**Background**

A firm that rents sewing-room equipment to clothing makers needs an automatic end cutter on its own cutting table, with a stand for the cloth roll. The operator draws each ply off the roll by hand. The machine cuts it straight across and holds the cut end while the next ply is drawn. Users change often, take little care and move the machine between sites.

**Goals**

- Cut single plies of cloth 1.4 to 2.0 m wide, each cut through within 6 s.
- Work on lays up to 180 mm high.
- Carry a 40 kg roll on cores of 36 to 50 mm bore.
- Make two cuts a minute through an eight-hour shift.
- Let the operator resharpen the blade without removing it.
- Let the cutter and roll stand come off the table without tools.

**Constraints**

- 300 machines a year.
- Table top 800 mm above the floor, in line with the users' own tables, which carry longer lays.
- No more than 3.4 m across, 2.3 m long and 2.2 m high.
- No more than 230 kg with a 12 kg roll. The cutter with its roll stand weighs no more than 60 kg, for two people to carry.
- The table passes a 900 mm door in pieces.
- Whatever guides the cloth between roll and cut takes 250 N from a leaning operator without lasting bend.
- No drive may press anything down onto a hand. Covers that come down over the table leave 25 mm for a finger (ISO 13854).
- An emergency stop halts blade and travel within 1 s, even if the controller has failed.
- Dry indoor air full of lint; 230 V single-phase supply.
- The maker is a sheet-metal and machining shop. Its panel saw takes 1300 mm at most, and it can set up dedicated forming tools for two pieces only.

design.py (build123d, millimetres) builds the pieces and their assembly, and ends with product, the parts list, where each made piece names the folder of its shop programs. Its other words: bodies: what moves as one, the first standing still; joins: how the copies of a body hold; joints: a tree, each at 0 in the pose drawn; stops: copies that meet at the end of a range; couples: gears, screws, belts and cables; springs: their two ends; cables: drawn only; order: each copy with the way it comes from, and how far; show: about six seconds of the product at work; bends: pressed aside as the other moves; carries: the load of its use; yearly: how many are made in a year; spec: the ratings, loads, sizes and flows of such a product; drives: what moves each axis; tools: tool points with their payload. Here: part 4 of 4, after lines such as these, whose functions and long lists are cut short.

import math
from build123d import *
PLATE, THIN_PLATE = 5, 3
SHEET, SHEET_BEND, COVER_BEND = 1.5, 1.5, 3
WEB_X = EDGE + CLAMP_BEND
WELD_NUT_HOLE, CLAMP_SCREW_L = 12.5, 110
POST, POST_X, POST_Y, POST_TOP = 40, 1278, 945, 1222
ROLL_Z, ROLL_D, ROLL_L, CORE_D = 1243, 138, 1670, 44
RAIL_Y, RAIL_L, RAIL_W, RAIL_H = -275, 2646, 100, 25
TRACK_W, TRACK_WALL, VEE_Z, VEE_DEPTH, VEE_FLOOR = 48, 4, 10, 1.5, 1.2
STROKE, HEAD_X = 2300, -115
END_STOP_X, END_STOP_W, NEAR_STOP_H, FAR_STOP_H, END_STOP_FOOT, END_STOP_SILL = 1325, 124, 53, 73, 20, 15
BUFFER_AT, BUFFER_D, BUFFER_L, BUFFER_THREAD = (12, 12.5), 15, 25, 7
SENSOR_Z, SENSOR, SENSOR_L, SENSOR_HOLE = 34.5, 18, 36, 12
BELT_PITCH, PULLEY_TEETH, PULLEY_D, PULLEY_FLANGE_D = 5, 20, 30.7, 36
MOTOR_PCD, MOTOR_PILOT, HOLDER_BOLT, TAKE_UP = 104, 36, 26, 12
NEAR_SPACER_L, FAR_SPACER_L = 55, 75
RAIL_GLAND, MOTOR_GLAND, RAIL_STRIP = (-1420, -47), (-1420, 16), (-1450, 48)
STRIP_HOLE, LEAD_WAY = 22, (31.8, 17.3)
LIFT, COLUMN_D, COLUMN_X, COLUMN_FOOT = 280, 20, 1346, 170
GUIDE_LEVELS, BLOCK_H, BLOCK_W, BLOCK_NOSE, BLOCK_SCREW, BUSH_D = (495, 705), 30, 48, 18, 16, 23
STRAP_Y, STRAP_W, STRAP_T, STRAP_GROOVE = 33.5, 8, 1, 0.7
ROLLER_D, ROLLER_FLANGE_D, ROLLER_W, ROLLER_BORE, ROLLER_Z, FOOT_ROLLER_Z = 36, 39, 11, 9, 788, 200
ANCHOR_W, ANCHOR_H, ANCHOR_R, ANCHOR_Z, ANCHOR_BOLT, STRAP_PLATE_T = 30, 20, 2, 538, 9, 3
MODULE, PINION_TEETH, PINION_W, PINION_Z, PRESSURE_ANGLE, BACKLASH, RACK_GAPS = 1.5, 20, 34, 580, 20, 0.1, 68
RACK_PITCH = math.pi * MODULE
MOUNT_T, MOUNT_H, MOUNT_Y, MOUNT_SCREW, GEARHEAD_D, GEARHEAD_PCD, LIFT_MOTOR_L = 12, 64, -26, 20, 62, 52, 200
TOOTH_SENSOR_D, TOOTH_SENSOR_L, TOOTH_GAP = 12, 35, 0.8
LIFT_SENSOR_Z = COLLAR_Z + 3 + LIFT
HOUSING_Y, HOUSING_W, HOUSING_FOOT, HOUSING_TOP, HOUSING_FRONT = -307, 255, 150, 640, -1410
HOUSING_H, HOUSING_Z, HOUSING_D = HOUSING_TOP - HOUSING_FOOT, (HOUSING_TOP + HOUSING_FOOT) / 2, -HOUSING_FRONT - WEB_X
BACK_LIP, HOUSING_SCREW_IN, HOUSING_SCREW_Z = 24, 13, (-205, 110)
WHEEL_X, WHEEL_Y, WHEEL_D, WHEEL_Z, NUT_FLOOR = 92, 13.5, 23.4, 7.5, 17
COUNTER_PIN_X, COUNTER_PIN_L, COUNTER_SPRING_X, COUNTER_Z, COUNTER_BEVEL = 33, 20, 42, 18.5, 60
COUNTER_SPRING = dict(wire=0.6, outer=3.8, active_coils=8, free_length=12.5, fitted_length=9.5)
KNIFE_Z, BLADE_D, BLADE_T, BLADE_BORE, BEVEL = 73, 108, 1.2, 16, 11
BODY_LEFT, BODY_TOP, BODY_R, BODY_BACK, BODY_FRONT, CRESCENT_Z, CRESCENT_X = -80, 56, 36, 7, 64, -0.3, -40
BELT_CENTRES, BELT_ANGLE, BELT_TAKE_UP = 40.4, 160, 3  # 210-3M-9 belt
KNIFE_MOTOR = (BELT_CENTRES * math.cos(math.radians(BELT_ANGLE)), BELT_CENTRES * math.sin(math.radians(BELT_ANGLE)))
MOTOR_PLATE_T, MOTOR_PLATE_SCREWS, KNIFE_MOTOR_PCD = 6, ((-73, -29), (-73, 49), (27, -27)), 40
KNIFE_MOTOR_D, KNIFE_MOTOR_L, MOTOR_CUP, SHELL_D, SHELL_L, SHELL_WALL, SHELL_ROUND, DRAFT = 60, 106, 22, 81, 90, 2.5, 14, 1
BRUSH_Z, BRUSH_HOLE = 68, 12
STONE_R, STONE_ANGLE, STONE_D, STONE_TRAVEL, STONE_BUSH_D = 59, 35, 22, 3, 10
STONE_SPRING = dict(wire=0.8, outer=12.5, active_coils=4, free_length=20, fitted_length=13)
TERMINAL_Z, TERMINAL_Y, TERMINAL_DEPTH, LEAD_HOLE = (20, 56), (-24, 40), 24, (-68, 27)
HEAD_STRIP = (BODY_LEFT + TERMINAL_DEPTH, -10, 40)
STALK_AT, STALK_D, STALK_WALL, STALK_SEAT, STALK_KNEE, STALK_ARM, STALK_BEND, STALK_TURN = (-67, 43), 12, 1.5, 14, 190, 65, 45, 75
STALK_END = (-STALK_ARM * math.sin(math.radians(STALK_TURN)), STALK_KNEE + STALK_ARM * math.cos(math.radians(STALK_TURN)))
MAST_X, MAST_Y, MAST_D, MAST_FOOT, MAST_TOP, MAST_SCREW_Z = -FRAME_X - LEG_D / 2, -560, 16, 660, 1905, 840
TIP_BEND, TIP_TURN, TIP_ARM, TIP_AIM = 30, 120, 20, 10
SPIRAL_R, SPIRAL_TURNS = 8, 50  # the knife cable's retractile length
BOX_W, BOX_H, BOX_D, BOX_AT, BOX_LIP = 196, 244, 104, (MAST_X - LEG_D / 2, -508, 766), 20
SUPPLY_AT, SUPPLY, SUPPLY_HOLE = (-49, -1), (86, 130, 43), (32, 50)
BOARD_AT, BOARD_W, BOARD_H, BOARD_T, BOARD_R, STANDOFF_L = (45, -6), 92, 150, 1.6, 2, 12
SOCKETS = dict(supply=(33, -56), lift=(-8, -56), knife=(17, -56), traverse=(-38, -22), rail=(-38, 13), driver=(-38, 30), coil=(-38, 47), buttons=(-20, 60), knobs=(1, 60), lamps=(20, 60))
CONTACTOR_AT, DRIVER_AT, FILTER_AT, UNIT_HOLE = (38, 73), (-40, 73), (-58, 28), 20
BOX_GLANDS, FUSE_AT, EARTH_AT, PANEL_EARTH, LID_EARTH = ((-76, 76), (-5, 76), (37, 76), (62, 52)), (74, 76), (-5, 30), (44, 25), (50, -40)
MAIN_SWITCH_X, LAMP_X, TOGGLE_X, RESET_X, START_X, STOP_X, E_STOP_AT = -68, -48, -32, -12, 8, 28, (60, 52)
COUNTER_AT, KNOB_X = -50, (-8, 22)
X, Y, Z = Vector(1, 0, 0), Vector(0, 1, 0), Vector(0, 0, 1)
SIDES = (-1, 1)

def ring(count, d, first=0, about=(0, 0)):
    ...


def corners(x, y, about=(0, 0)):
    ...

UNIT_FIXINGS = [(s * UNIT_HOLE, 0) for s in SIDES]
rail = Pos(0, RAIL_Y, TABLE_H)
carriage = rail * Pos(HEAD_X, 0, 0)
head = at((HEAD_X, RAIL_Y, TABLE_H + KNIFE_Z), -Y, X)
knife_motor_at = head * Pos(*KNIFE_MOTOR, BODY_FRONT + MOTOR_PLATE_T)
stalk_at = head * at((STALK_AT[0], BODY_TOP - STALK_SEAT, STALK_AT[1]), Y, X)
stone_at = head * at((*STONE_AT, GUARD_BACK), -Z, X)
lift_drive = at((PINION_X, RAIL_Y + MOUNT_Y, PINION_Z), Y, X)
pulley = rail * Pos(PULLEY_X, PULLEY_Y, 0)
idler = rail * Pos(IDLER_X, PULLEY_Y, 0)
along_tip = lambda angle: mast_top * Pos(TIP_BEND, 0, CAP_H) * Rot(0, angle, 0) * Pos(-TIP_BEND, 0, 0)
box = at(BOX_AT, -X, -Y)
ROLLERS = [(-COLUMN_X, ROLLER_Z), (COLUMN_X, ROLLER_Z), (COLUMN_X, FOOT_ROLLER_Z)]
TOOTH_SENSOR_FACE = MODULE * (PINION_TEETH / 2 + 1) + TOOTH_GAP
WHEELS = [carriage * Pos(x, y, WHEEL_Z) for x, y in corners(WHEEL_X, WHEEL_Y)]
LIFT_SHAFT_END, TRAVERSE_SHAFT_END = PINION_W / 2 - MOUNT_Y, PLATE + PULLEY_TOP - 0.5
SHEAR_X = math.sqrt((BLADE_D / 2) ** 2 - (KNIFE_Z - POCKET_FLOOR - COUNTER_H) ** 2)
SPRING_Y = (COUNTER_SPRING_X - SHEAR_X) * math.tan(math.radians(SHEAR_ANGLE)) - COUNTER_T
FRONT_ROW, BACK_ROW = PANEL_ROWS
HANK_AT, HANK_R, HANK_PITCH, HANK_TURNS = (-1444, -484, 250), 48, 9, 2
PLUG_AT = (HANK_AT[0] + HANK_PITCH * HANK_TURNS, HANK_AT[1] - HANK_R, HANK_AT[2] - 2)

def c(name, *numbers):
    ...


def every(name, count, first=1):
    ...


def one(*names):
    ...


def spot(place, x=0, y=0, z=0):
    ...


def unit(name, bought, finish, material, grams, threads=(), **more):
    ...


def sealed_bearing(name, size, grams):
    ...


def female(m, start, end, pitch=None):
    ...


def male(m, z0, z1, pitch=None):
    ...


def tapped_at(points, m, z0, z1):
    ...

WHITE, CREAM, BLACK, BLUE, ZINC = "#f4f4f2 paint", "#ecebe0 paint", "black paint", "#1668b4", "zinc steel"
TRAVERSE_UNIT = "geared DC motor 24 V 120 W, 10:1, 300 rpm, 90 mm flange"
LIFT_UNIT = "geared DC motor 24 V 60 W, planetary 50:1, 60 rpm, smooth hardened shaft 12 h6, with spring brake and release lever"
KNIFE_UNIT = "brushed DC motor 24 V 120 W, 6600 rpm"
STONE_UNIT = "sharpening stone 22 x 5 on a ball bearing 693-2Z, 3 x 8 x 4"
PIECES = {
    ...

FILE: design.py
    **sealed_bearing("Spindle", "6000-2RS, 10 x 26 x 8", 19),
    **unit("Mast cap", "strain relief grommet cap for tube 16, cable 7", "#55575a rubber", "rubber", 6),
    **unit("Stalk grommet", "strain relief grommet for bore 9, cable 7", "#d8d6cc rubber", "rubber", 2),
    **unit("Lead grommet", "cable grommet sleeve 6 x 14", "black rubber", "rubber", 0.2),
    **unit("Rail grommet", "cable grommet plug 8, cable 4", "black rubber", "rubber", 0.5),
    **unit("Sight plug", "blanking plug for hole 10", "black plastic", "LDPE", 0.5),
    **unit("Counter pin", "set screw with dog point ISO 4028 M4 x 20", "blackened steel", "steel", 1.5, [male(4, 0, 3 - COUNTER_PIN_L)]),
    **unit("Strap keeper", "spring pin ISO 8752 5 x 50", "blackened steel", "steel", 5),
    **unit("Cross pin", "spring pin ISO 8752 6 x 40", "blackened steel", "steel", 5.5),
    **unit("Collar pin", "spring pin ISO 8752 5 x 30", "blackened steel", "steel", 3),
    **unit("Rail dowel", "spring pin ISO 8752 5 x 8", "blackened steel", "steel", 0.8),
    **unit("Drive pin", "spring pin ISO 8752 3 x 8", "blackened steel", "steel", 0.3),
    **unit("Foot", "levelling foot for tube 60 x 40", "black plastic", "PA6", 90),
    **unit("Beam plug", "ribbed plug for tube 60 x 40", "white plastic", "LDPE", 11),
    **unit("Post plug", "ribbed plug for tube 40 x 40", "white plastic", "LDPE", 8),
    **unit("Brace spacer", "thick washer DIN 7349 for M8", ZINC, "steel", 9),
    **unit("Pinion washer", "body washer 5.3 x 25 x 1.25", ZINC, "steel", 4.6),
    **unit("Earth lug", "ring terminal for M4", "brass", "brass", 0.3),
    **unit("Spindle key", "parallel key DIN 6885 A 3 x 3 x 10", "steel", "steel", 0.7),
    **unit("Top screw", "pan head chipboard screw 4 x 20", ZINC, "steel", 2, [male(4, 0, -20, -1.8)]),
    **unit("Weld nut", "weld nut DIN 929 M10", WHITE, "steel", 10, [female(10, (0, 0, 0), (0, 0, 8))]),
    **unit("Mast nut", "weld nut DIN 929 M6", WHITE, "steel", 3, [female(6, (0, 0, 0), (0, 0, 5))]),
    **unit("Clamp screw", "star knob screw M10 x 110", "#dcdcdc plastic", "steel", 100, [male(10, 0, -CLAMP_SCREW_L)]),
    **unit("Guide bush", "flanged plain bearing 20 x 23 x 30, dry-running, bore E10 once pressed in", "#d8c890 plastic", "acetal", 5),
    **unit("Buffer", "rubber buffer 15 x 25 with M4 insert, 70 Shore A", "black rubber", "rubber", 7, [female(4, (0, 0, 0), (0, 0, BUFFER_THREAD))]),
    **unit("Near spacer", "hexagon spacer M5 x 55", ZINC, "steel", 23, [male(5, 0, -6), female(5, (0, 0, NEAR_SPACER_L), (0, 0, NEAR_SPACER_L - 10))]),
    **unit("Far spacer", "hexagon spacer M5 x 75", ZINC, "steel", 32, [male(5, 0, -6), female(5, (0, 0, FAR_SPACER_L), (0, 0, FAR_SPACER_L - 10))]),
    **unit("Traverse belt", "toothed belt HTD 5M-9, corded polyurethane, open, 5660 long", "black rubber", "TPU", 205),
    **unit("Knife belt", "toothed belt HTD 210-3M-9", "black rubber", "rubber", 5),
    **unit("Stone", STONE_UNIT, "#b0898a paint", "ceramic", 4),
    **unit("Stone inner ring", STONE_UNIT, "steel", "steel", 0.3),
    **unit("Traverse motor", TRAVERSE_UNIT, "#1c1e22 paint", "steel", 3100, tapped_at(ring(4, MOTOR_PCD, 45), 6, 0, -14)),
    **unit("Traverse shaft", TRAVERSE_UNIT, "steel", "steel", 60, tapped_at([(0, 0)], 5, TRAVERSE_SHAFT_END, TRAVERSE_SHAFT_END - 12)),
    **unit("Lift motor", LIFT_UNIT, "#66683c paint", "steel", 2500, tapped_at(ring(4, GEARHEAD_PCD, 45), 5, 0, -12)),
    **unit("Lift shaft", LIFT_UNIT, "steel", "steel", 70, tapped_at([(0, 0)], 5, LIFT_SHAFT_END, LIFT_SHAFT_END - 12)),
    **unit("Freewheel", "drawn-cup roller clutch HFL 1226, 12 x 18 x 26, 12 N m", "steel", "steel", 18),
    **unit("Freewheel seal", "sealing ring G 12 x 18 x 3", "black rubber", "rubber", 0.5),
    **unit("Brake lever", LIFT_UNIT, ZINC, "steel", 30),
    **unit("Knife motor", KNIFE_UNIT, ZINC, "steel", 990, tapped_at(ring(2, KNIFE_MOTOR_PCD, BELT_ANGLE - 90), 4, 0, 8) + tapped_at(ring(2, KNIFE_MOTOR_PCD, 90), 4, KNIFE_MOTOR_L, KNIFE_MOTOR_L - 8)
           + [female(10, (s * KNIFE_MOTOR_D / 2, 0, BRUSH_Z), (s * (KNIFE_MOTOR_D / 2 - 7), 0, BRUSH_Z), 1) for s in SIDES]),
    **unit("Knife rotor", KNIFE_UNIT, "steel", "steel", 9),
    **unit("Brush cap", "brush cap M10 x 1 with carbon brush", "black plastic", "bakelite", 4, [male(10, 0, -6, 1)]),
    **unit("Sensor", "inductive proximity sensor 18 x 18 x 36 with turnable face, for steel only, NPN, 24 V, 5 mm", "#26282a plastic", "ABS", 25),
    **unit("Tooth sensor", "gear tooth Hall sensor M12 x 1 x 35, two channels, NPN, 24 V", "stainless steel", "stainless steel", 22, [male(TOOTH_SENSOR_D, 0, TOOTH_SENSOR_L)]),
    **unit("Tooth sensor nut", "sensor lock nut M12 x 1", ZINC, "brass", 4, [female(TOOTH_SENSOR_D, (0, 0, 0), (0, 0, 4))]),
    **unit("Rail terminals", "terminal block, 6 poles, 24 A", "#e8e4d0 plastic", "PA6 V0", 20),
    **unit("Head terminals", "terminal block, 2 poles, 24 A", "#e8e4d0 plastic", "PA6 V0", 8),
    **unit("Power supply", "enclosed power supply 230 V AC to 24 V DC, 450 W, 28 A peak for 5 s", "aluminium", "aluminium", 520, tapped_at(corners(*SUPPLY_HOLE), 3, 0, 8)),
    **unit("Contactor", "mini contactor 30 A at 24 V DC, coil 24 V 3 W", "#8a8e94 plastic", "PA6-GF30 V0", 220, tapped_at(UNIT_FIXINGS, 4, 0, 8)),
    **unit("Traverse driver", "four-quadrant PWM motor driver 24 V 15 A with enable, two current limits and overload trip", "black aluminium", "aluminium", 110, tapped_at(UNIT_FIXINGS, 4, 0, 8)),
    **unit("Mains filter", "mains filter 250 V 6 A", "steel", "steel", 70, tapped_at(UNIT_FIXINGS, 4, 0, 8)),
    **unit("Fuse holder", "panel fuse holder with fuse 5 x 20, 6 A slow, 250 V", "black plastic", "bakelite", 8, [male(12, 0, -10, 1)]),
    **unit("Main switch", "snap-in rocker switch, 2 poles, 250 V 10 A", "#b02820 plastic", "PA6 V0", 6),
    **unit("Ply counter", "snap-in pulse counter 48 x 24 with reset, 24 V", "#3a4438 plastic", "ABS", 40),
    **unit("Reset button", "lit push button 12 mm, yellow, 24 V", "#c89a20 plastic", "PC", 8, [male(12, 0, -10, 1)]),
    **unit("Start button", "push button 12 mm, green, 24 V", "#2a7a3a plastic", "PC", 8, [male(12, 0, -10, 1)]),
    **unit("Stop button", "push button 12 mm, red, 24 V", "#b02820 plastic", "PC", 8, [male(12, 0, -10, 1)]),
    **unit("Power lamp", "pilot lamp 8 mm, 24 V 0.3 W", "#2a7a3a plastic", "PC", 4, [male(8, 0, -10, 0.75)]),
    **unit("Sharpening switch", "toggle switch 8 mm, 24 V", "chrome", "brass", 7, [male(8, 0, -10, 0.75)]),
    **unit("Knob", "knob potentiometer 10 k, 8 mm bush", "black plastic", "PA6", 10, [male(8, 0, -10, 0.75)]),
    **unit("Emergency stop", "emergency stop button 22 mm, latching, 1 NC, 24 V 3 A", "#b02820 plastic", "PA6", 35, [male(22, 0, -12, 1)]),
    **unit("Gland nut", "gland lock nut M16 x 1.5", "grey plastic", "PA6", 2, [female(16, (0, 0, 0), (0, 0, 5))]),
    **unit("Fuse nut", "panel nut M12 x 1", ZINC, "brass", 1.5, [female(12, (0, 0, 0), (0, 0, 3), 1)]),
    **unit("Button nut", "panel nut M12 x 1", ZINC, "brass", 1.5, [female(12, (0, 0, 0), (0, 0, 3), 1)]),
    **unit("Control nut", "panel nut M8 x 0.75", ZINC, "brass", 1, [female(8, (0, 0, 0), (0, 0, 2), 0.75)]),
    **unit("Emergency stop nut", "panel nut M22 x 1", "black plastic", "PA6", 2, [female(22, (0, 0, 0), (0, 0, 5), 1)]),
    **unit("Mains plug", "moulded mains plug with earth, 250 V 10 A", "#26282a plastic", "PVC", 45),
    **unit("Cloth roll", "roll of lining cloth on a card core", "#22407e fabric", "fabric", 12000, prop=True),
    **unit("Cloth web", "lining cloth, unrolled", "#27519a fabric", "fabric", 250, prop=True, flexible=True),
    **unit("Cut ply", "lining cloth, cut ply", "#27519a fabric", "fabric", 60, prop=True, flexible=True),
}

# What is set once and then clamped (hand screws, cones, idler holder, eccentric, finger guard) and the sprung counter blade stand with their body
BODIES = {
    "table": one("Top panel"),
    "roll": one("Roll bar", "Cloth roll") + every("Bar end", 2) + every("Cone", 2) + every("Cone screw", 2),
    "rail": one("Rail", "Near plate", "Far plate", "Near column", "Far column", "Collar", "Collar pin", "Foot sleeve", "Foot roller screw", "Traverse motor", "Idler holder", "Idler axle",
                "Idler inner ring", "Idler washer", "Idler screw", "Traverse belt", "Lifting handle", "Rail terminals", "Near cover", "Far cover", "Rail dowel", "Strap keeper", "Near stop", "Far stop")
    + [n for name in ("Column head", "Cross pin", "Head sleeve", "Roller screw", "Sensor", "Buffer", "Buffer screw", "Holder washer", "Holder bolt", "Holder nut", "Grip screw", "Rail gland", "Rail grommet",
                      "Rail terminal screw", "Near spacer", "Far spacer") for n in every(name, 2)]
    + every("Roller washer", 3) + every("Sensor screw", 4) + every("Claw", 4) + every("Traverse motor screw", 4) + every("Cover screw", 4) + every("Column screw", 4) + every("Plate screw", 4) + every("Claw screw", 8),
    "head": one("Carriage", "Counter blade", "Counter pin", "Counter spring", "Pressure screw", "Neck", "Pivot screw", "Eccentric", "Eccentric screw", "Knife housing", "Outer spacer", "Bearing retainer",
                "Knife belt", "Motor plate", "Knife motor", "Motor shell", "Oil felt", "Blade guard", "Guard screw", "Handle stud", "Handle", "Finger guard", "Finger stud", "Knurled nut", "Stone bush",
                "Stone spring", "Head terminals", "Head terminal screw", "Stalk", "Stalk screw", "Stalk grommet", "Lead grommet", "Hatch", "Finger pin", "Sight plug")
    + [n for name in ("Belt clamp", "Flag", "Spindle outer ring", "Knife motor screw", "Shell screw", "Brush cap", "Hatch screw") for n in every(name, 2)]
    + [n for name in ("Neck screw", "Retainer screw", "Motor plate screw") for n in every(name, 3)]
    + [n for name in ("Wheel inner ring", "Wheel washer", "Wheel screw", "Wheel nut", "Belt screw", "Flag screw") for n in every(name, 4)],
    "knife": one("Spindle", "Inner spacer", "Drive pin", "Blade", "Blade washer", "Blade screw", "Spindle key", "Spindle pulley", "Spindle washer", "Spindle screw") + every("Spindle inner ring", 2),
    "knife rotor": one("Knife rotor", "Motor pulley", "Motor pulley screw"),
    "sharpener": one("Stone plunger", "Stone inner ring", "Stone screw", "Stone button", "Button screw"),
    "stone": one("Stone"),
    "pinion": one("Lift shaft", "Pinion", "Freewheel", "Pinion washer", "Pinion screw") + every("Freewheel seal", 2),
    "drive pulley": one("Traverse shaft", "Drive pulley", "Pulley flange", "Pulley screw"),
    "idler": one("Idler", "Idler outer ring"),
    "plug": one("Mains plug"),
    **{f"wheel {k}": c("Wheel", k) + c("Wheel outer ring", k) for k in range(1, 5)},
    **{f"roller {k}": c("Strap roller", k) for k in range(1, 4)},
}

CLAMPS = c("Post clamp", 1, 2) + one("Near frame", "Near frame", "Far frame", "Far frame", "Mast clamp")
pairs = lambda firsts, seconds, how: [[a, b, how] for a, b in zip(firsts, seconds)]
onto = lambda copies, other, how: [[a, other, how] for a in copies]

# All welds are MIG fillets, but for the bevelled butts of the sleeves and the bar ends, which are ground flush
# Screws in carriage, head, pulleys and pinion are set with medium thread-locker
JOINS = [
    *[[f"Leg-{3 * k + i}", f"Long beam-{k + 1}", "weld"] for k in range(3) for i in (1, 2, 3)],
    *[[f"Stretcher-{2 * k + i}", f"Leg-{3 * k + i + j}", "weld"] for k in range(3) for i in (1, 2) for j in (0, 1)],
    *[[f"Knee strut-{2 * k + i}", other, "weld"] for k in range(3) for i in (1, 2) for other in (f"Leg-{3 * k + 2 * i - 1}", f"Long beam-{k + 1}")],
    *[[f"Beam plate-{2 * k + i}", f"Cross beam-{k + 1}", "weld"] for k in range(6) for i in (1, 2)],
    *pairs(every("Beam sleeve", 18), sorted(every("Long beam", 3) * 6), "weld"),
    *pairs(every("Brace sleeve", 21), every("Leg", 9) + sorted(every("Cross beam", 6) * 2), "weld"),
    *pairs(every("Post sleeve", 12), sorted((every("Post", 2) + one("Upright")) * 4), "weld"),
    *pairs(every("Weld nut", 7), CLAMPS, "weld"),
    *pairs(every("Post", 2), every("Post clamp", 2), "weld"),
    *onto(every("Bar end", 2), "Roll bar-1", "weld"),
    *pairs(every("Foot", 9), every("Leg", 9), "press"),
    *pairs(every("Beam plug", 6), every("Long beam", 3) * 2, "press"),
    *pairs(every("Post plug", 2), every("Post", 2), "press"),
    *pairs(every("Guide bush", 2), every("Guide block", 2), "press"),
    *pairs(every("Cross pin", 2), every("Column head", 2), "press"),
    *pairs(every("Block dowel", 4), every("Guide block", 2) + every("Far guide", 2), "press"),
    *pairs(every("Edge pin", 4), CLAMPS[2:], "press"),
    *pairs(one("Rail dowel", "Strap keeper", "Finger pin", "Sight plug"), one("Near plate", "Far column", "Blade guard", "Knife housing"), "press"),
    *onto(every("Housing nut", 4), "Housing back-1", "press"),
    *onto(every("Lid nut", 4) + every("Panel nut", 4) + every("Standoff", 6) + one("Earth stud"), "Control box-1", "press"),
    *pairs(c("Earth stud", 2, 3), one("Operator panel", "Box lid"), "press"),
    *onto(every("Mast plate", 2) + one("Mast nut"), "Upright-1", "weld"),
    *pairs(every("Wheel outer ring", 4), every("Wheel", 4), "snap"),
    *onto(every("Spindle outer ring", 2), "Knife housing-1", "press"),
    *onto(one("Mast cap", "Tip socket"), "Mast-1", "press"),
    *onto(one("Tip socket") + c("Stalk grommet", 2), "Mast tip-1", "press"),
    *onto(every("Rail grommet", 2), "Rail-1", "press"),
    *pairs(one("Idler outer ring", "Drive pin", "Stone bush"), one("Idler", "Spindle", "Blade guard"), "press"),
    *pairs(one("Stalk grommet", "Lead grommet", "Freewheel", "Collar pin"), one("Stalk", "Knife housing", "Pinion", "Collar"), "press"),
    *onto(one("Main switch", "Ply counter"), "Operator panel-1", "snap"),
    ["Freewheel-1", "Lift shaft-1", "press"],  # no press fit: its sprung rollers grip while the shaft bears the rail, and overrun once the rail has landed or is lifted by hand
    *onto(every("Freewheel seal", 2), "Pinion-1", "press"),
    ["Oil felt-1", "Knife housing-1", "glue"],
    *[join for top in every("Top panel", 2) for join in onto(one("Cloth web", "Cut ply"), top, "rests")],
]


def hinge(name, on, place, axis, **more):
    return {"name": name, "type": "hinge", "on": on, "moves": name, "at": spot(place), "axis": list(axis), **more}


JOINTS = [
    {"name": "lift", "type": "slide", "on": "table", "moves": "rail", "at": [-COLUMN_X, RAIL_Y, GUIDE_LEVELS[1]], "axis": [0, 0, 1], "range": [0, LIFT]},
    {"name": "traverse", "type": "slide", "on": "rail", "moves": "head", "at": spot(carriage, z=VEE_Z), "axis": [1, 0, 0], "range": [-STROKE / 2 - HEAD_X, STROKE / 2 - HEAD_X]},
    hinge("knife", "head", head, Y),
    hinge("knife rotor", "head", knife_motor_at, Y),
    {"name": "sharpener", "type": "slide", "on": "head", "moves": "sharpener", "at": spot(stone_at), "axis": [0, -1, 0], "range": [0, STONE_TRAVEL]},
    hinge("stone", "sharpener", stone_at, Y),
    hinge("pinion", "table", lift_drive, Y),
    hinge("drive pulley", "rail", pulley, Z),
    hinge("idler", "rail", idler, Z),
    hinge("roll", "table", Pos(0, POST_Y, ROLL_Z), X),
    {"name": "plug", "type": "ball", "on": "table", "moves": "plug", "at": list(PLUG_AT), "axis": [0, 0, 1], "slack": True},
    *[hinge(f"wheel {k}", "head", place * Pos(0, 0, VEE_Z - WHEEL_Z), Z) for k, place in enumerate(WHEELS, 1)],
    *[hinge(f"roller {k}", "rail", Pos(x, RAIL_Y + STRAP_Y, z), Y) for k, (x, z) in enumerate(ROLLERS, 1)],
]

COUPLES = [
    {"follows": "pinion", "drive": "lift", "ratio": -360 / (RACK_PITCH * PINION_TEETH), "between": ["Pinion-1", "Near column-1"]},
    {"follows": "drive pulley", "drive": "traverse", "ratio": -360 / (BELT_PITCH * PULLEY_TEETH), "between": ["Drive pulley-1", "Belt clamp-1"], "belt": "Traverse belt-1"},
    {"follows": "idler", "drive": "drive pulley", "between": ["Idler-1", "Drive pulley-1"], "belt": "Traverse belt-1"},
    {"follows": "knife rotor", "drive": "knife", "between": ["Motor pulley-1", "Spindle pulley-1"], "belt": "Knife belt-1"},
]

# Forces from 60 W at 60 rpm on a 15 mm pitch radius, and 120 W at 300 rpm on 15.9 mm, less the gearing's losses
# The drivers' current limits set the peaks: 12.6 A for traverse and knife, 5 A for the lift, which puts 10.2 N m on the freewheel
DRIVES = [
    {"joint": "lift", "by": ["Lift motor-1", "Lift shaft-1"], "rated": 450, "peak": 680, "speed": 94, "brake": True},
    {"joint": "traverse", "by": ["Traverse motor-1", "Traverse shaft-1"], "rated": 190, "peak": 380, "speed": 500, "brake": False},
    {"joint": "knife", "by": ["Knife motor-1", "Knife rotor-1"], "rated": 0.5, "peak": 1, "speed": 13200, "brake": False},
]


def cable(d, colour, *way, bend=None):
    """A cable along (body, point, radius) corners; those without a radius are rounded to bend, or to four diameters."""
    points = [Vector(corner[1]) for corner in way]
    legs = [b - a for a, b in zip(points, points[1:])]
    want = [0] + [(corner[2] or bend or 4 * d) * math.tan(math.radians(a.get_angle(b)) / 2) for corner, a, b in zip(way[1:], legs, legs[1:])] + [0]
    share = [min(1, 0.98 * leg.length / (a + b or 1)) for leg, a, b in zip(legs, want, want[1:])]
    cut = [w * min(before, after) for w, before, after in zip(want, [1] + share, share + [1])]
    through = []
    for k, leg in enumerate(legs):
        along = leg.normalized()
        ends = [(way[k][0], points[k] + along * cut[k]), (way[k + 1][0], points[k + 1] - along * cut[k + 1])]
        through += [[body, list(point), list(along)] for body, point in ends[(ends[1][1] - ends[0][1]).length < d and k > 0 and way[k][0] == way[k + 1][0]:]]
    return {"d": d, "finish": colour + " plastic", "through": through}


def retractile(before, middle, after):
    """Joins two cables by coils about an arc from the end of one, through middle, to the start of the other."""
    start, end = Vector(before["through"][-1][1]), Vector(after["through"][0][1])
    arc, steps = Edge.make_three_point_arc(start, middle, end), 4 * SPIRAL_TURNS
    coils = []
    for k in range(4, steps - 3):
        along = arc % (k / steps)
        spoke = arc.normal().rotate(Axis((0, 0, 0), along), 90 * k) * SPIRAL_R
        coils.append(["table", list(arc @ (k / steps) + spoke), list((along.cross(spoke) * 2 * math.pi + along * arc.length / SPIRAL_TURNS).normalized())])
    return {**before, "through": before["through"] + coils + after["through"]}


def on(body, place, *points, radius=0):
    return [(body, spot(place, *point), radius) for point in points]


def wire(d, colour, *points):
    return cable(d, colour, *on("table", box, *points))


def socket(name, level, aside=0, along=0):
    """From above a socket of the board down into it."""
    x, y = BOARD_AT[0] + SOCKETS[name][0] + aside, BOARD_AT[1] + SOCKETS[name][1] + along
    return (x, y, level), (x, y, STANDOFF_L + BOARD_T)


def panel_lead(x, z, depth, name, aside, knee=78):
    return wire(2.5, "grey", (x, PANEL_TOP - depth, z), (x, knee, z), *socket(name, z, aside))


def out_of_box(k, aside=0):
    """Straight down through a gland."""
    return on("table", box, (BOX_GLANDS[k][0], -BOX_H / 2 - 90, BOX_GLANDS[k][1] + aside))


def hanging(*points, radius=0):
    return on("table", Location(), *points, radius=radius)


PANEL_TOP, SUPPLY_FACE, CONTACTOR_FACE, DRIVER_FACE, FILTER_TOP = BOX_H / 2 + SHEET, SHEET + SUPPLY[2], SHEET - BOX_W / 2 + 56, SHEET - BOX_W / 2 + 28, SHEET - BOX_H / 2 + 26
CORD_END = (BOX_GLANDS[1][0], -106, BOX_GLANDS[1][1])
FUSE_END, EARTH_LUG = -BOX_H / 2 + 30, (EARTH_AT[0], SHEET - BOX_H / 2 + 0.8, EARTH_AT[1] + 4)
HANK = [(HANK_AT[0] + HANK_PITCH * (k + 0.5) / 4, HANK_AT[1] + HANK_R * i, HANK_AT[2] + HANK_R * j) for k, (i, j) in enumerate([(-1, -1), (1, -1), (1, 1), (-1, 1)] * HANK_TURNS)]
LOOP_R = 100
LOOP = [(-1420, -455, 450), (-1420, -455, 270), (-1390, -612, 270), (-1370, -612, 450)]
THROUGH_TIP = [spot(along_tip(angle), z=TIP_BEND * math.tan(math.radians(TIP_TURN / 4))) for angle in (0, TIP_TURN / 2)] + [spot(along_tip(TIP_TURN), z=TIP_ARM + 26)]
STRAP_R = (ROLLER_D + STRAP_T) / 2
on_strap = lambda body, *points: [(body, (x, RAIL_Y + STRAP_Y, z), 0) for x, z in points]
SENSOR_LEAD_Z = SENSOR_Z + 7
sensor_lead = lambda side: [(side * x, y, SENSOR_LEAD_Z) for x, y in ((END_STOP_X - 15, SENSOR_L / 2), (END_STOP_X - 15, 33), (1365, 33))]
PALE, BROWN, EARTH = "#d8d6cc", "#6a3e20", "#8ab820"

# Supply rails
#   230 V, 1.8 A and 3.2 A peak: plug, cord 3 x 1 mm2, 6 A fuse in the live core, filter, two-pole main switch, power supply; earth on the studs of box, panel and lid, and on the lift housing
#   24 V, 18.7 A and 28 A peak from the power supply; the drivers' limits keep the load under 26 A, so the rail never sags; behind fuse F1: regulator, sensors, lamps, counter and stop rail, 0.7 A
#   24 V stop rail, 0.45 A through the emergency stop: the coils of contactor, K1, K2 and lift brake, the enables of the lift's and the traverse's drivers, and an input of the controller
#   24 V motor rail behind the contactor: traverse 6.3 A and 12.6 A peak, and either knife 6.3 A and 12.6 A peak or lift 3.3 A and 5 A peak;
#     what the traverse gives back as it brakes goes into R104, which chopper Q7 puts across the rail from 26.6 V
#   5 V, 50 mA from the board's regulator, behind a diode and its own reservoir: controller, knife chopper, brake chopper and both knobs
# Emergency stop: without the controller, it opens the contactor, closes the lift's brake, and drops K1 and K2, whose resting contacts put 1.5 ohm across the knife and traverse motors:
#   the blade stops in 0.5 s and the head in 45 mm. K1 and K2 stay in while the machine is ready, and switch no current in normal work
# Knife motor: 7.5 A fuse F2, relay K1, chopper Q6 with soft start and a 12.6 A limit on its shunt, which the controller also reads to trip on a jam; socket J2;
#   knife cable 2 x 1.5 mm2, gripped at the mast's foot, at its curved tip and in the stalk; its coils draw out from 400 to 1430 as the head runs to the far end
# Lift motor: 4 A fuse F3, H-bridge U6 with a 5 A limit; its brake: transistor Q3; top sensor and tooth sensor: inputs; all on socket J3 and the lift cable
#   The controller counts the pinion's teeth from the top sensor. When they stop while the motor lowers, the rail has landed and the knife is freed;
#   if that is over 10 above the last landing, it lifts again at once and the knife stays locked
# Traverse motor: traverse driver, set from socket J5, then relay K2 on socket J11; both rail sensors: socket J4; all on the rail cable and the rail's terminals
# Emergency stop and contactor coil: socket J6; buttons and sharpening switch: J7; knobs: J8; lamps and counter: J9; no two sockets take the same plug
# Grey leads and all cables of 4 mm and more hold two or more cores each, and are drawn as one
CABLES = [
    cable(7, "#26282a", *on("table", box, CORD_END), *out_of_box(1), *hanging((HANK_AT[0], PLUG_AT[1], HANK_AT[2] + 90), *HANK), ("plug", PLUG_AT, 0), bend=HANK_R),
    wire(2, BROWN, CORD_END, (-5, -92, 76), (14, -84, 95), (74, -74, 95), (FUSE_AT[0], -74, FUSE_AT[1]), (FUSE_AT[0], FUSE_END, FUSE_AT[1])),
    wire(2, BROWN, (FUSE_AT[0], FUSE_END - 4, FUSE_AT[1] + 5), (74, FUSE_END - 4, 99), (-42, FUSE_END - 4, 99), (-42, -80, 62), (-42, -80, 40), (-42, FILTER_TOP, 40)),
    wire(2, "blue", CORD_END, (-5, -96, 76), (-35, -84, 60), (-35, -84, 34), (-35, FILTER_TOP, 34)),
    wire(2, EARTH, CORD_END, (-5, -98, 76), (-5, -94, 56), (-5, -112, 44), EARTH_LUG),
    wire(2, EARTH, EARTH_LUG, (-12, -106, 34), (-12, -90, 14), (-12, -66, 14)),
    wire(2, EARTH, EARTH_LUG, (4, -100, 34), (4, -80, 66), (20, 10, 80), (LID_EARTH[0] + 4, 0, 80), (LID_EARTH[0] + 4, LID_EARTH[1], 80), (LID_EARTH[0] + 4, LID_EARTH[1], BOX_D - 0.8)),
    wire(2, EARTH, EARTH_LUG, (12, -104, 34), (12, -98, 97), (40, 60, 97), (40, 90, 97), (PANEL_EARTH[0], 96, PANEL_EARTH[1] + 4), (PANEL_EARTH[0], BOX_H / 2 - 0.8, PANEL_EARTH[1] + 4)),
    *[wire(2, colour, (x, FILTER_TOP, 42), (x, -82, 42), (x, -82, 100), (x, 84, 100), (x - 14, 84, 76), (x - 14, PANEL_TOP - 18, 76)) for colour, x in ((BROWN, -50), ("blue", -58))],
    *[wire(2, colour, (x, PANEL_TOP - 18, 68), (x, 84, 68), (x - 14, 80, 25), (x - 14, 64, 25)) for colour, x in ((BROWN, -64), ("blue", -72))],
    wire(3, "red", (-30, -50, SUPPLY_FACE), (-30, -50, 60), (-22, 20, 60), (CONTACTOR_FACE, 20, 60)),
    wire(3, "red", (-82, 9, 80), (-82, -5, 80)),
    wire(3, "red", (CONTACTOR_FACE, 20, 72), (-10, 20, 72), (78, -20, 68), *socket("supply", 68)),
    wire(2, "red", (-22, -44, SUPPLY_FACE), (-22, -44, 54), (83, -30, 54), *socket("supply", 54, 5)),
    wire(3, "black", (-14, -54, SUPPLY_FACE), (-14, -54, 62), (73, -38, 62), *socket("supply", 62, -5)),
    wire(3, "black", (-36, -60, SUPPLY_FACE), (-36, -60, 66), (DRIVER_FACE, -60, 66)),
    *[wire(2, "red", *reversed(socket("coil", level, along=along)), (x, 45, level), (x, 66, E_STOP_AT[1]), (x, PANEL_TOP - 40, E_STOP_AT[1])) for x, level, along in ((64, 46, 3.75), (54, 40, 1.25))],
    *[wire(2, colour, (CONTACTOR_FACE, y, 88), *socket("coil", 88, along=along)) for colour, y, along in (("red", 46, -1.25), ("black", 30, -3.75))],
    wire(3, "grey", (DRIVER_FACE, -15, 84), (-30, -15, 84), *socket("driver", 84)),
    wire(5, "grey", (DRIVER_FACE, -34, 76), (-30, -34, 76), *socket("traverse", 76, along=-5)),
    *[panel_lead(x, FRONT_ROW, 28, "buttons", aside) for x, aside in ((RESET_X, -2), (START_X, 2), (STOP_X, 5))],
    panel_lead(TOGGLE_X, FRONT_ROW, 22, "buttons", -5, 74),
    panel_lead(LAMP_X, FRONT_ROW, 20, "lamps", 3, 88),
    panel_lead(COUNTER_AT, BACK_ROW + 5, 32, "lamps", -3, 76),
    *[panel_lead(x, BACK_ROW, 22, "knobs", aside, 84) for x, aside in zip(KNOB_X, (-2, 2))],

    retractile(cable(7, PALE, *on("table", box, *reversed(socket("knife", BOX_GLANDS[3][1]))), *out_of_box(3), *hanging(*LOOP, (MAST_X, MAST_Y, 570), radius=LOOP_R),
                     *hanging(*THROUGH_TIP, (-1240, -540, 1900), radius=TIP_BEND), bend=STALK_BEND), (-1155, -520, 1730),
               cable(7, PALE, *hanging((-1025, -495, 1575), (-1005, -490, 1555)), *on("head", Location(), (-590, -400, 1150), radius=200),
                     *on("head", stalk_at, (2 * STALK_END[0], 0, 2 * STALK_END[1] - STALK_KNEE), (0, 0, STALK_KNEE), (0, 0, HEAD_STRIP[1] + 8 - BODY_TOP + STALK_SEAT)), bend=STALK_BEND)),
    *[cable(2, colour, *on("head", head, (-61, HEAD_STRIP[1] + 7, z), (x, LEAD_HOLE[1], z), (x, LEAD_HOLE[1], 85), (*ring(1, KNIFE_MOTOR_D - 3, angle, KNIFE_MOTOR)[0], end)))
      for colour, x, z, angle, end in (("red", LEAD_HOLE[0] - 1.2, 32, 165, 115), ("black", LEAD_HOLE[0] + 1.2, 47, 130, 130))],

    cable(8, PALE, *on("table", box, (BOX_GLANDS[0][0], DRIVER_AT[0] - 35, BOX_GLANDS[0][1])), *out_of_box(0), *hanging((-1428, -450, 330), (-1424, -380, 330), radius=35),
          *on("rail", rail, (RAIL_GLAND[0], -70, -270), (*RAIL_GLAND, -160), (*RAIL_GLAND, 45), (RAIL_STRIP[0] - 12, RAIL_STRIP[1], 45), (RAIL_STRIP[0] - 12, RAIL_STRIP[1], 14))),
    wire(4, "grey", (DRIVER_FACE, -68, 84), (-40, -68, 84), (-20, -5, 90), *socket("rail", 76)),
    wire(5, "grey", (DRIVER_FACE, -70, 76), (-30, -70, 76), (-10, -23, 66), *socket("traverse", 66, along=5)),
    cable(6, "#26282a", *on("rail", rail, (*MOTOR_GLAND, -PLATE - 52), (*MOTOR_GLAND, 42), (RAIL_STRIP[0] + 8, RAIL_STRIP[1], 42), (RAIL_STRIP[0] + 8, RAIL_STRIP[1], 14))),
    cable(4, "#26282a", *on("rail", rail, *sensor_lead(-1), (-1385, 52, SENSOR_LEAD_Z), (-1410, 52, 11), (RAIL_STRIP[0] + STRIP_HOLE - 3, 52, 11))),
    cable(4, "#26282a", *on("rail", rail, *sensor_lead(1), (1365, *LEAD_WAY), (-1375, *LEAD_WAY), (-1405, 44, 11), (RAIL_STRIP[0] + STRIP_HOLE - 3, 44, 11))),

    cable(7, "#5a4438", *on("table", box, *reversed(socket("lift", BOX_GLANDS[2][1] + 1))), *out_of_box(2, 1), *hanging((-1428, -545, 330), radius=45),
          *on("table", lift_drive, (0, 250, 20 - LIFT_MOTOR_L), (0, 46, 20 - LIFT_MOTOR_L), radius=45)),
    cable(2, EARTH, *on("table", box, EARTH_LUG, (8, -112, 34), (BOX_GLANDS[2][0], -92, 40), (BOX_GLANDS[2][0], -92, BOX_GLANDS[2][1] - 3.6)), *out_of_box(2, -3.6),
          *hanging(*[(-WEB_X - HOUSING_SCREW_IN, HOUSING_Y - HOUSING_W / 2 - out, HOUSING_Z + HOUSING_SCREW_Z[1]) for out in (50, 2)])),
    cable(4, "#26282a", *on("table", lift_drive, (12, 39, 38 - LIFT_MOTOR_L), (12, 39, -100)), *hanging(*[(-WEB_X - SENSOR / 2, RAIL_Y - y, LIFT_SENSOR_Z) for y in (70, SENSOR_L / 2)])),
    cable(4, "#26282a", *on("table", lift_drive, (0, 39, 38 - LIFT_MOTOR_L), (0, 39, -100), (-8, 85, -50), (-8, 85, -MOUNT_Y), (0, TOOTH_SENSOR_FACE + TOOTH_SENSOR_L, -MOUNT_Y))),

    # The flat levelling strap, 8 x 1 steel-cored tape: what it gains at the near column, it takes from the far one; drawn as a cord
    cable(STRAP_T, "black", *on_strap("table", (-COLUMN_X - STRAP_R, ANCHOR_Z - ANCHOR_H)),
          *on_strap("rail", (-COLUMN_X - STRAP_R, ROLLER_Z + STRAP_R), (COLUMN_X + STRAP_R, ROLLER_Z + STRAP_R), (COLUMN_X + STRAP_R, FOOT_ROLLER_Z - STRAP_R), (COLUMN_X - STRAP_R, FOOT_ROLLER_Z - STRAP_R)),
          *on_strap("table", (COLUMN_X - STRAP_R, ANCHOR_Z + ANCHOR_H / 2 + 4)), bend=STRAP_R),
]


def put(copies, way=Z, travel=60, **more):
    return {"put": list(copies), "from": list(way), "travel": travel, **more}


def group(name, *steps):
    return {"group": name, "steps": list(steps)}


def start(*copies):
    return {"put": list(copies)}


def from_above(copies, out, side):
    """Down through the open frame, beside the long beams."""
    return {"put": copies, "path": [[0, out, 0], [100 * side, 0, 0], [0, 0, 400]]}


def clamp_screws(*numbers):
    return [put(c("Clamp screw", *numbers), -Z, 110), {"put": c("Clamp pad", *numbers), "path": [[0, 0, 10], [-80 if numbers[0] in (2, 5) else 80, 0, 0]]}]


def ladder(k):
    return group(f"ladder {k + 1}", start(f"Long beam-{k + 1}"), put(every("Beam sleeve", 6, 6 * k + 1), X, 70), put(every("Leg", 3, 3 * k + 1), -Z), put(every("Brace sleeve", 3, 3 * k + 1), Y),
                 put(every("Stretcher", 2, 2 * k + 1), X), put(every("Knee strut", 2, 2 * k + 1), X),
                 put(every("Foot", 3, 3 * k + 1), -Z), put(c("Beam plug", k + 1), -Y), put(c("Beam plug", k + 4), Y))


def cross_beam(k):
    return group(f"cross beam {k}", start(f"Cross beam-{k}"), put(every("Brace sleeve", 2, 2 * k + 8), Y), put(c("Beam plate", 2 * k - 1), -X), put(c("Beam plate", 2 * k), X))

def post(k, out):
    return group(f"post {k}", start(f"Post clamp-{k}"), put(c("Weld nut", k), -out), put(c("Post", k)), put(every("Post sleeve", 4, 4 * k - 3), out), put(c("Post plug", k)), *clamp_screws(k),
                 put(c("Cradle", k) + c("Guide arm", k), out), put(every("Post bolt", 4, 4 * k - 3), out), put(every("Post nut", 4, 4 * k - 3), -out))


def guide(k):
    return group(f"guide {k}", start(f"Guide block-{k}"), put(c("Guide bush", k)), put(c("Block dowel", k), X, 20))


def far_guide(k):
    return group(f"far guide {k}", start(f"Far guide-{k}"), put(c("Block dowel", k + 2), -X, 20))


def column_top(k, column, plate, out):
    return group(f"column {k}", start(column), put(c("Column head", k)), put(c("Cross pin", k), out), put(c("Head sleeve", k), Y), put(c("Strap roller", k), Y), put(c("Roller washer", k), Y),
                 put(c("Roller screw", k), Y), put([plate]), put(every("Plate screw", 2, 2 * k - 1)))


def stop(k, plate, out):
    """Built aside, then let down beyond the rail's end and slid in until its buffer lies in the track."""
    return [group(f"stop {k}", start(plate), put(c("Buffer", k) + c("Sensor", k), -out), put(c("Buffer screw", k), out), put(every("Sensor screw", 2, 2 * k - 1), -out)),
            {"put": [f"@stop {k}"], "path": [list(out * (BUFFER_L + 2)), [0, 0, 100]]}, put(every("Column screw", 2, 2 * k - 1), Z, 90)]


def wheel(k):
    return group(f"wheel {k}", start(f"Wheel-{k}"), put(c("Wheel inner ring", k) + c("Wheel outer ring", k)))


ORDER = [
    *[ladder(k) for k in range(3)], *[cross_beam(k) for k in range(1, 7)],
    start("@ladder 2"), put(["@ladder 1"], -X, 100), put(["@ladder 3"], X, 100), *[put([f"@cross beam {k}"]) for k in range(1, 7)],
    put(every("Beam bolt", 12) + every("Middle beam bolt", 6), -X, 100), put(every("Beam nut", 18), X, 30),
    from_above(every("Brace spacer", 3), -30, 1), from_above(c("Brace", 1, 5, 9), -30, 1), from_above(c("Brace", 2, 4, 6, 8, 10, 12), -30, -1), from_above(c("Brace", 3, 7, 11), -30, 1),
    from_above(every("Brace bolt", 15) + every("Long brace bolt", 6), -80, 1), from_above(every("Brace nut", 21), 30, 1),
    put(c("Top panel", 1)), put(c("Top panel", 2)), put(every("Top screw", 24), -Z, 80),

    guide(1), guide(2), far_guide(1), far_guide(2),
    column_top(1, "Near column-1", "Near plate-1", -X), column_top(2, "Far column-1", "Far plate-1", X),
    group("pinion", start("Pinion-1"), put(c("Freewheel seal", 1), Y), put(one("Freewheel"), Y), put(c("Freewheel seal", 2), Y)),
    group("lift drive", start(*one("Lift motor", "Lift shaft", "Brake lever")), put(one("Motor mount"), Y), put(every("Gearhead screw", 4), Y), put(["@pinion"], Y), put(one("Pinion washer"), Y),
          put(one("Pinion screw"), Y), put(one("Pinion guard"), Y), put(every("Pinion guard screw", 2), Y), put(one("Tooth sensor"), -Z), put(one("Tooth sensor nut"), -Z)),
    group("housing back", start("Housing back-1"), put(c("Housing nut", 1, 2), Y, 20), put(c("Housing nut", 3, 4), -Y, 20), put(c("Sensor", 3), -X), put(every("Sensor screw", 2, 5), -X),
          put(every("Sensor nut", 2), X)),
    group("near lift", start("Near frame-1"), put(c("Weld nut", 3, 4), X), put(c("Edge pin", 1, 2), -X, 30), *clamp_screws(3, 4), put(["@housing back"], -Z, 500), put(["@guide 1"], -X), put(["@guide 2"], -X),
          put(["@column 1"], Z, 640), put(every("Block screw", 4), X, 30), put(one("Rail dowel")), put(one("Collar"), -Z), put(one("Collar pin"), Y), put(["@lift drive"], -X, 100), put(every("Mount screw", 2), X, 30),
          put(one("Near anchor"), -X, 80), put(c("Strap plate", 1), -X), put(every("Near strap bolt", 2), -X, 80)),
    group("far anchor", start("Far anchor-1"), put(one("Level stud")), put(c("Level nut", 1)), put(one("Strap bracket")), put(c("Level nut", 2))),
    group("far lift", start("Far frame-1"), put(c("Weld nut", 5, 6), -X), put(c("Edge pin", 3, 4), X, 30), *clamp_screws(5, 6), put(["@far guide 1"], X), put(["@far guide 2"], X),
          put(["@column 2"], Z, 640), put(every("Far guide screw", 4), -X, 30), put(one("Strap keeper"), Y), put(one("Foot sleeve"), Y), put(c("Strap roller", 3), Y), put(c("Roller washer", 3), Y),
          put(one("Foot roller screw"), Y), put(["@far anchor"], X), put(every("Bracket screw", 2), X), put(c("Strap plate", 2), X), put(every("Far strap bolt", 2), X)),
    put(["@near lift"], -X, 120), put(["@far lift"], X, 120),

    group("knife drive", start(*one("Knife motor", "Knife rotor")), put(one("Motor pulley"), Y), put(one("Motor pulley screw"), X), put(one("Motor plate"), Y), put(every("Knife motor screw", 2), Y)),
    group("sharpener", start("Stone plunger-1"), put(one("Stone", "Stone inner ring"), -Y), put(one("Stone screw"), -Y)),
    group("guard", start("Blade guard-1"), put(one("Stone bush"), -Y), put(["@sharpener"], -Y), put(one("Stone spring"), Y), put(one("Stone button"), Y), put(one("Button screw"), X),
          put(one("Finger stud", "Finger pin"), X), put(one("Finger guard"), X), put(one("Knurled nut"), X)),
    group("spindle", start("Spindle-1"), put(one("Drive pin"), Y)),
    group("head", start("Knife housing-1"), put(c("Spindle inner ring", 2) + c("Spindle outer ring", 2), Y), put(one("Inner spacer", "Outer spacer"), Y),
          put(c("Spindle inner ring", 1) + c("Spindle outer ring", 1), Y), put(one("Bearing retainer"), Y), put(every("Retainer screw", 3), Y), put(["@spindle"], Y, 80),
          {"put": one("Spindle key"), "path": [[6, 0, 0], [0, -40, 0]]}, put(one("Spindle pulley"), -Y), put(one("Spindle washer"), -Y), put(one("Spindle screw"), -Y),
          put(one("Knife belt", "Lead grommet"), -Y), put(["@knife drive"], -Y), put(every("Motor plate screw", 3), -Y, 120), put(one("Sight plug")), put(one("Motor shell"), -Y, 110), put(every("Shell screw", 2), -Y),
          put(c("Brush cap", 1), -X), put(c("Brush cap", 2), X), put(one("Head terminals"), -X), put(one("Head terminal screw"), -X), put(one("Stalk")), put(one("Stalk screw"), -X),
          put(one("Stalk grommet"), (STALK_END[0], 0, STALK_END[1] - STALK_KNEE)), put(one("Hatch"), -X), put(every("Hatch screw", 2), -X), put(one("Oil felt"), Y), put(one("Blade"), Y), put(one("Blade washer"), Y), put(one("Blade screw"), Y)),
    *[wheel(k) for k in range(1, 5)],
    group("carriage", start("Carriage-1"), put(every("Wheel nut", 4)), put(every("Wheel washer", 4), -Z), *[put([f"@wheel {k}"], -Z) for k in range(1, 5)], put(every("Wheel screw", 4), -Z),
          put(one("Counter blade")), put(one("Counter pin", "Counter spring"), -Y), put(one("Pressure screw"), -Y),
          put(one("Neck")), put(every("Neck screw", 3), Z, 100), {"put": ["@head"], "path": [[6, 0, 8], [0, -80, 0]]}, put(one("Pivot screw", "Eccentric"), Y), put(one("Eccentric screw"), Y),
          put(["@guard"], Y), put(one("Guard screw", "Handle stud"), Y), put(one("Handle"), Y)),
    group("track", start("Rail-1"), put(["@carriage"], X, 1700), put(c("Rail grommet", 1), -X), put(c("Rail grommet", 2), X)),
    put(["@track"]), put(every("Claw", 4)), put(every("Claw screw", 8)), *stop(1, "Near stop-1", -X), *stop(2, "Far stop-1", X),

    put(one("Traverse motor", "Traverse shaft"), -Z), put(every("Traverse motor screw", 4)), put(one("Drive pulley")), put(one("Pulley flange")), put(one("Pulley screw")),
    put(one("Idler holder"), -Z), put(every("Holder washer", 2)), put(every("Holder bolt", 2)), put(every("Holder nut", 2), -Z), put(one("Idler axle")),
    group("idler", start("Idler-1"), put(one("Idler inner ring", "Idler outer ring"), -Z)), put(["@idler"]), put(one("Idler washer")), put(one("Idler screw")),
    {"put": one("Traverse belt"), "in_place": "threaded"}, put(every("Belt clamp", 2), Z, 30), put(every("Belt screw", 4), Z, 30), put(every("Flag", 2), Z, 12), put(every("Flag screw", 4), Z, 30),
    put(one("Lifting handle"), -Z, 30), put(every("Grip screw", 2)), {"put": every("Rail gland", 2), "from": [0, 0, -1], "travel": 12}, put(one("Rail terminals")), put(every("Rail terminal screw", 2)),
    put(every("Near spacer", 2) + every("Far spacer", 2)), put(one("Near cover", "Far cover"), Z, 100), put(every("Cover screw", 4)),
    put(one("Lift housing"), -X, 300), put(c("Housing screw", 1, 2), -Y, 20), put(c("Housing screw", 3, 4), Y, 20),

    group("panel", start("Operator panel-1"), put(c("Earth stud", 2)), put(c("Earth lug", 2), -Z), put(c("Earth nut", 2), -Z),
          put(one("Main switch", "Ply counter", "Reset button", "Start button", "Stop button", "Power lamp", "Sharpening switch", "Emergency stop") + every("Knob", 2)),
          put(every("Button nut", 3) + every("Control nut", 4) + one("Emergency stop nut"), -Z)),
    group("box", start("Control box-1"), put(every("Standoff", 6), X, 30), put(one("Earth stud"), -Z, 30), *[{"put": c("Lid nut", k, k + 2), "path": [[6, 0, 0], [0, 0, 30 * s], [-40, 0, 0]]} for k, s in ((1, 1), (2, -1))],
          {"put": every("Panel nut", 4), "path": [[0, 0, -40], [-120, 0, 0]]}, put(one("Earth lug"), Z, 20), put(one("Earth nut"), Z, 20),
          {"put": one("Mains filter"), "path": [[0, 0, 30], [-120, 0, 0]]}, put(every("Filter screw", 2), -Z), put(every("Box gland", 4) + one("Fuse holder"), -Z),
          put(every("Gland nut", 4) + one("Fuse nut"), Z, 35), put(one("Power supply"), -X, 130), put(every("Supply screw", 4), X), put(one("Contactor", "Traverse driver"), -X, 80),
          put(every("Unit screw", 4), Y), put(["@panel"]), put(every("Panel screw", 4))),
    group("lid", start("Box lid-1"), put(c("Earth stud", 3), -X), put(c("Earth lug", 3), X), put(c("Earth nut", 3), X)),
    group("upright", start("Upright-1"), put(every("Post sleeve", 4, 9), X), put(c("Mast plate", 1), -Z), put(c("Mast plate", 2)), put(one("Mast nut"), -Y)),
    group("mast", start("Mast-1"), put(one("Tip socket")), put(one("Mast tip")), put(c("Stalk grommet", 2), along_tip(TIP_TURN).z_axis.direction)),
    group("station", start("Mast clamp-1"), put(c("Weld nut", 7), X), *clamp_screws(7), put(["@upright"], -X), put(["@box"], -X), put(every("Box bolt", 4), -X, 170),
          put(one("Controller board"), -X, 120), put(every("Board screw", 6), -X, 120), put(["@lid"], -X), put(one("Front card"), -X), put(one("Card frame"), -X), put(every("Lid screw", 4), -X),
          put(["@mast"], Z, 240), put(one("Mast screw"), -Y), put(one("Mast cap"), -Z)),
    put(["@station"], -Y, 600), put(one("Mains plug"), -Y, 100),

    post(1, -X), post(2, X), put(["@post 1"], -X, 120), put(["@post 2"], X, 120),
    group("guide bar", start("Guide bar-1"), put(c("Guide socket", 1), -X), put(c("Guide socket", 2), X)),
    group("roll", start("Roll bar-1"), put(c("Bar end", 1), -X), put(c("Bar end", 2), X), put(one("Cloth roll"), X, 2200), put(c("Cone", 1), -X, 520), put(c("Cone", 2), X, 520), put(every("Cone screw", 2), -Z, 80)),
    put(["@guide bar"]), put(c("Socket screw", 1), -X), put(c("Socket screw", 2), X), put(["@roll"], Z, 100),
    {"put": one("Cloth web"), "in_place": "threaded"}, {"put": one("Cut ply"), "in_place": "threaded"},  # the cloth is drawn off the roll by hand
]

NEAR_END, FAR_END = JOINTS[1]["range"]

product = {
    "name": "Automatic cloth end cutter",
    "yearly": 300,
    "pieces": PIECES,
    "bodies": BODIES,
    "joins": JOINS,
    "joints": JOINTS,
    "couples": COUPLES,
    "drives": DRIVES,
    "stops": [
        {"joint": "lift", "at": 0, "between": ["Rail-1", "Top panel-1"]}, {"joint": "lift", "at": LIFT, "between": ["Collar-1", "Guide block-1"]},
        {"joint": "traverse", "at": NEAR_END, "between": ["Carriage-1", "Buffer-1"]}, {"joint": "traverse", "at": FAR_END, "between": ["Carriage-1", "Buffer-2"]},
        {"joint": "sharpener", "at": 0, "between": ["Stone plunger-1", "Stone bush-1"]}, {"joint": "sharpener", "at": STONE_TRAVEL, "between": ["Stone-1", "Blade-1"]},
    ],
    "springs": [
        {"copy": "Stone spring-1", "from": ["head", spot(stone_at)], "to": ["sharpener", spot(stone_at, z=STONE_SPRING["fitted_length"])]},
        {"copy": "Counter spring-1", "from": ["head", spot(carriage, COUNTER_SPRING_X, SPRING_Y, COUNTER_Z)], "to": ["head", spot(carriage, COUNTER_SPRING_X, SPRING_Y - COUNTER_SPRING["fitted_length"], COUNTER_Z)]},
    ],
    "bends": [["Cloth web-1", "Rail-1"], ["Cut ply-1", "Rail-1"]],  # the rising rail lifts the cloth, and the cut ply slips off it
    "tools": [{"on": "Blade-1", "at": spot(head, SHEAR_X, RAIL_H - KNIFE_Z), "payload_kg": 0.5}],
    "carries": [{"on": ["Cloth roll-1"], "newtons": 280}],
    "cables": CABLES,
    "order": ORDER,
    "show": [
        {"move": {"traverse": NEAR_END, "roll": 360}, "seconds": 1},
        {"move": {"traverse": 0, "knife": 3240}, "seconds": 1.1, "steady": True},
        {"move": {"traverse": FAR_END, "knife": 7200}, "seconds": 1.4, "steady": True},
        {"move": {"lift": 0.6 * LIFT}, "seconds": 0.7},
        {"move": {"traverse": 0}, "seconds": 0.9, "steady": True},
        {"move": {"traverse": NEAR_END}, "seconds": 0.7, "steady": True},
        {"move": {"lift": 0}, "seconds": 0.7},
    ],
    "spec": {"size": [3000, 2010, 1920], "grams": 207000, "volts": 230, "watts": 300},
}
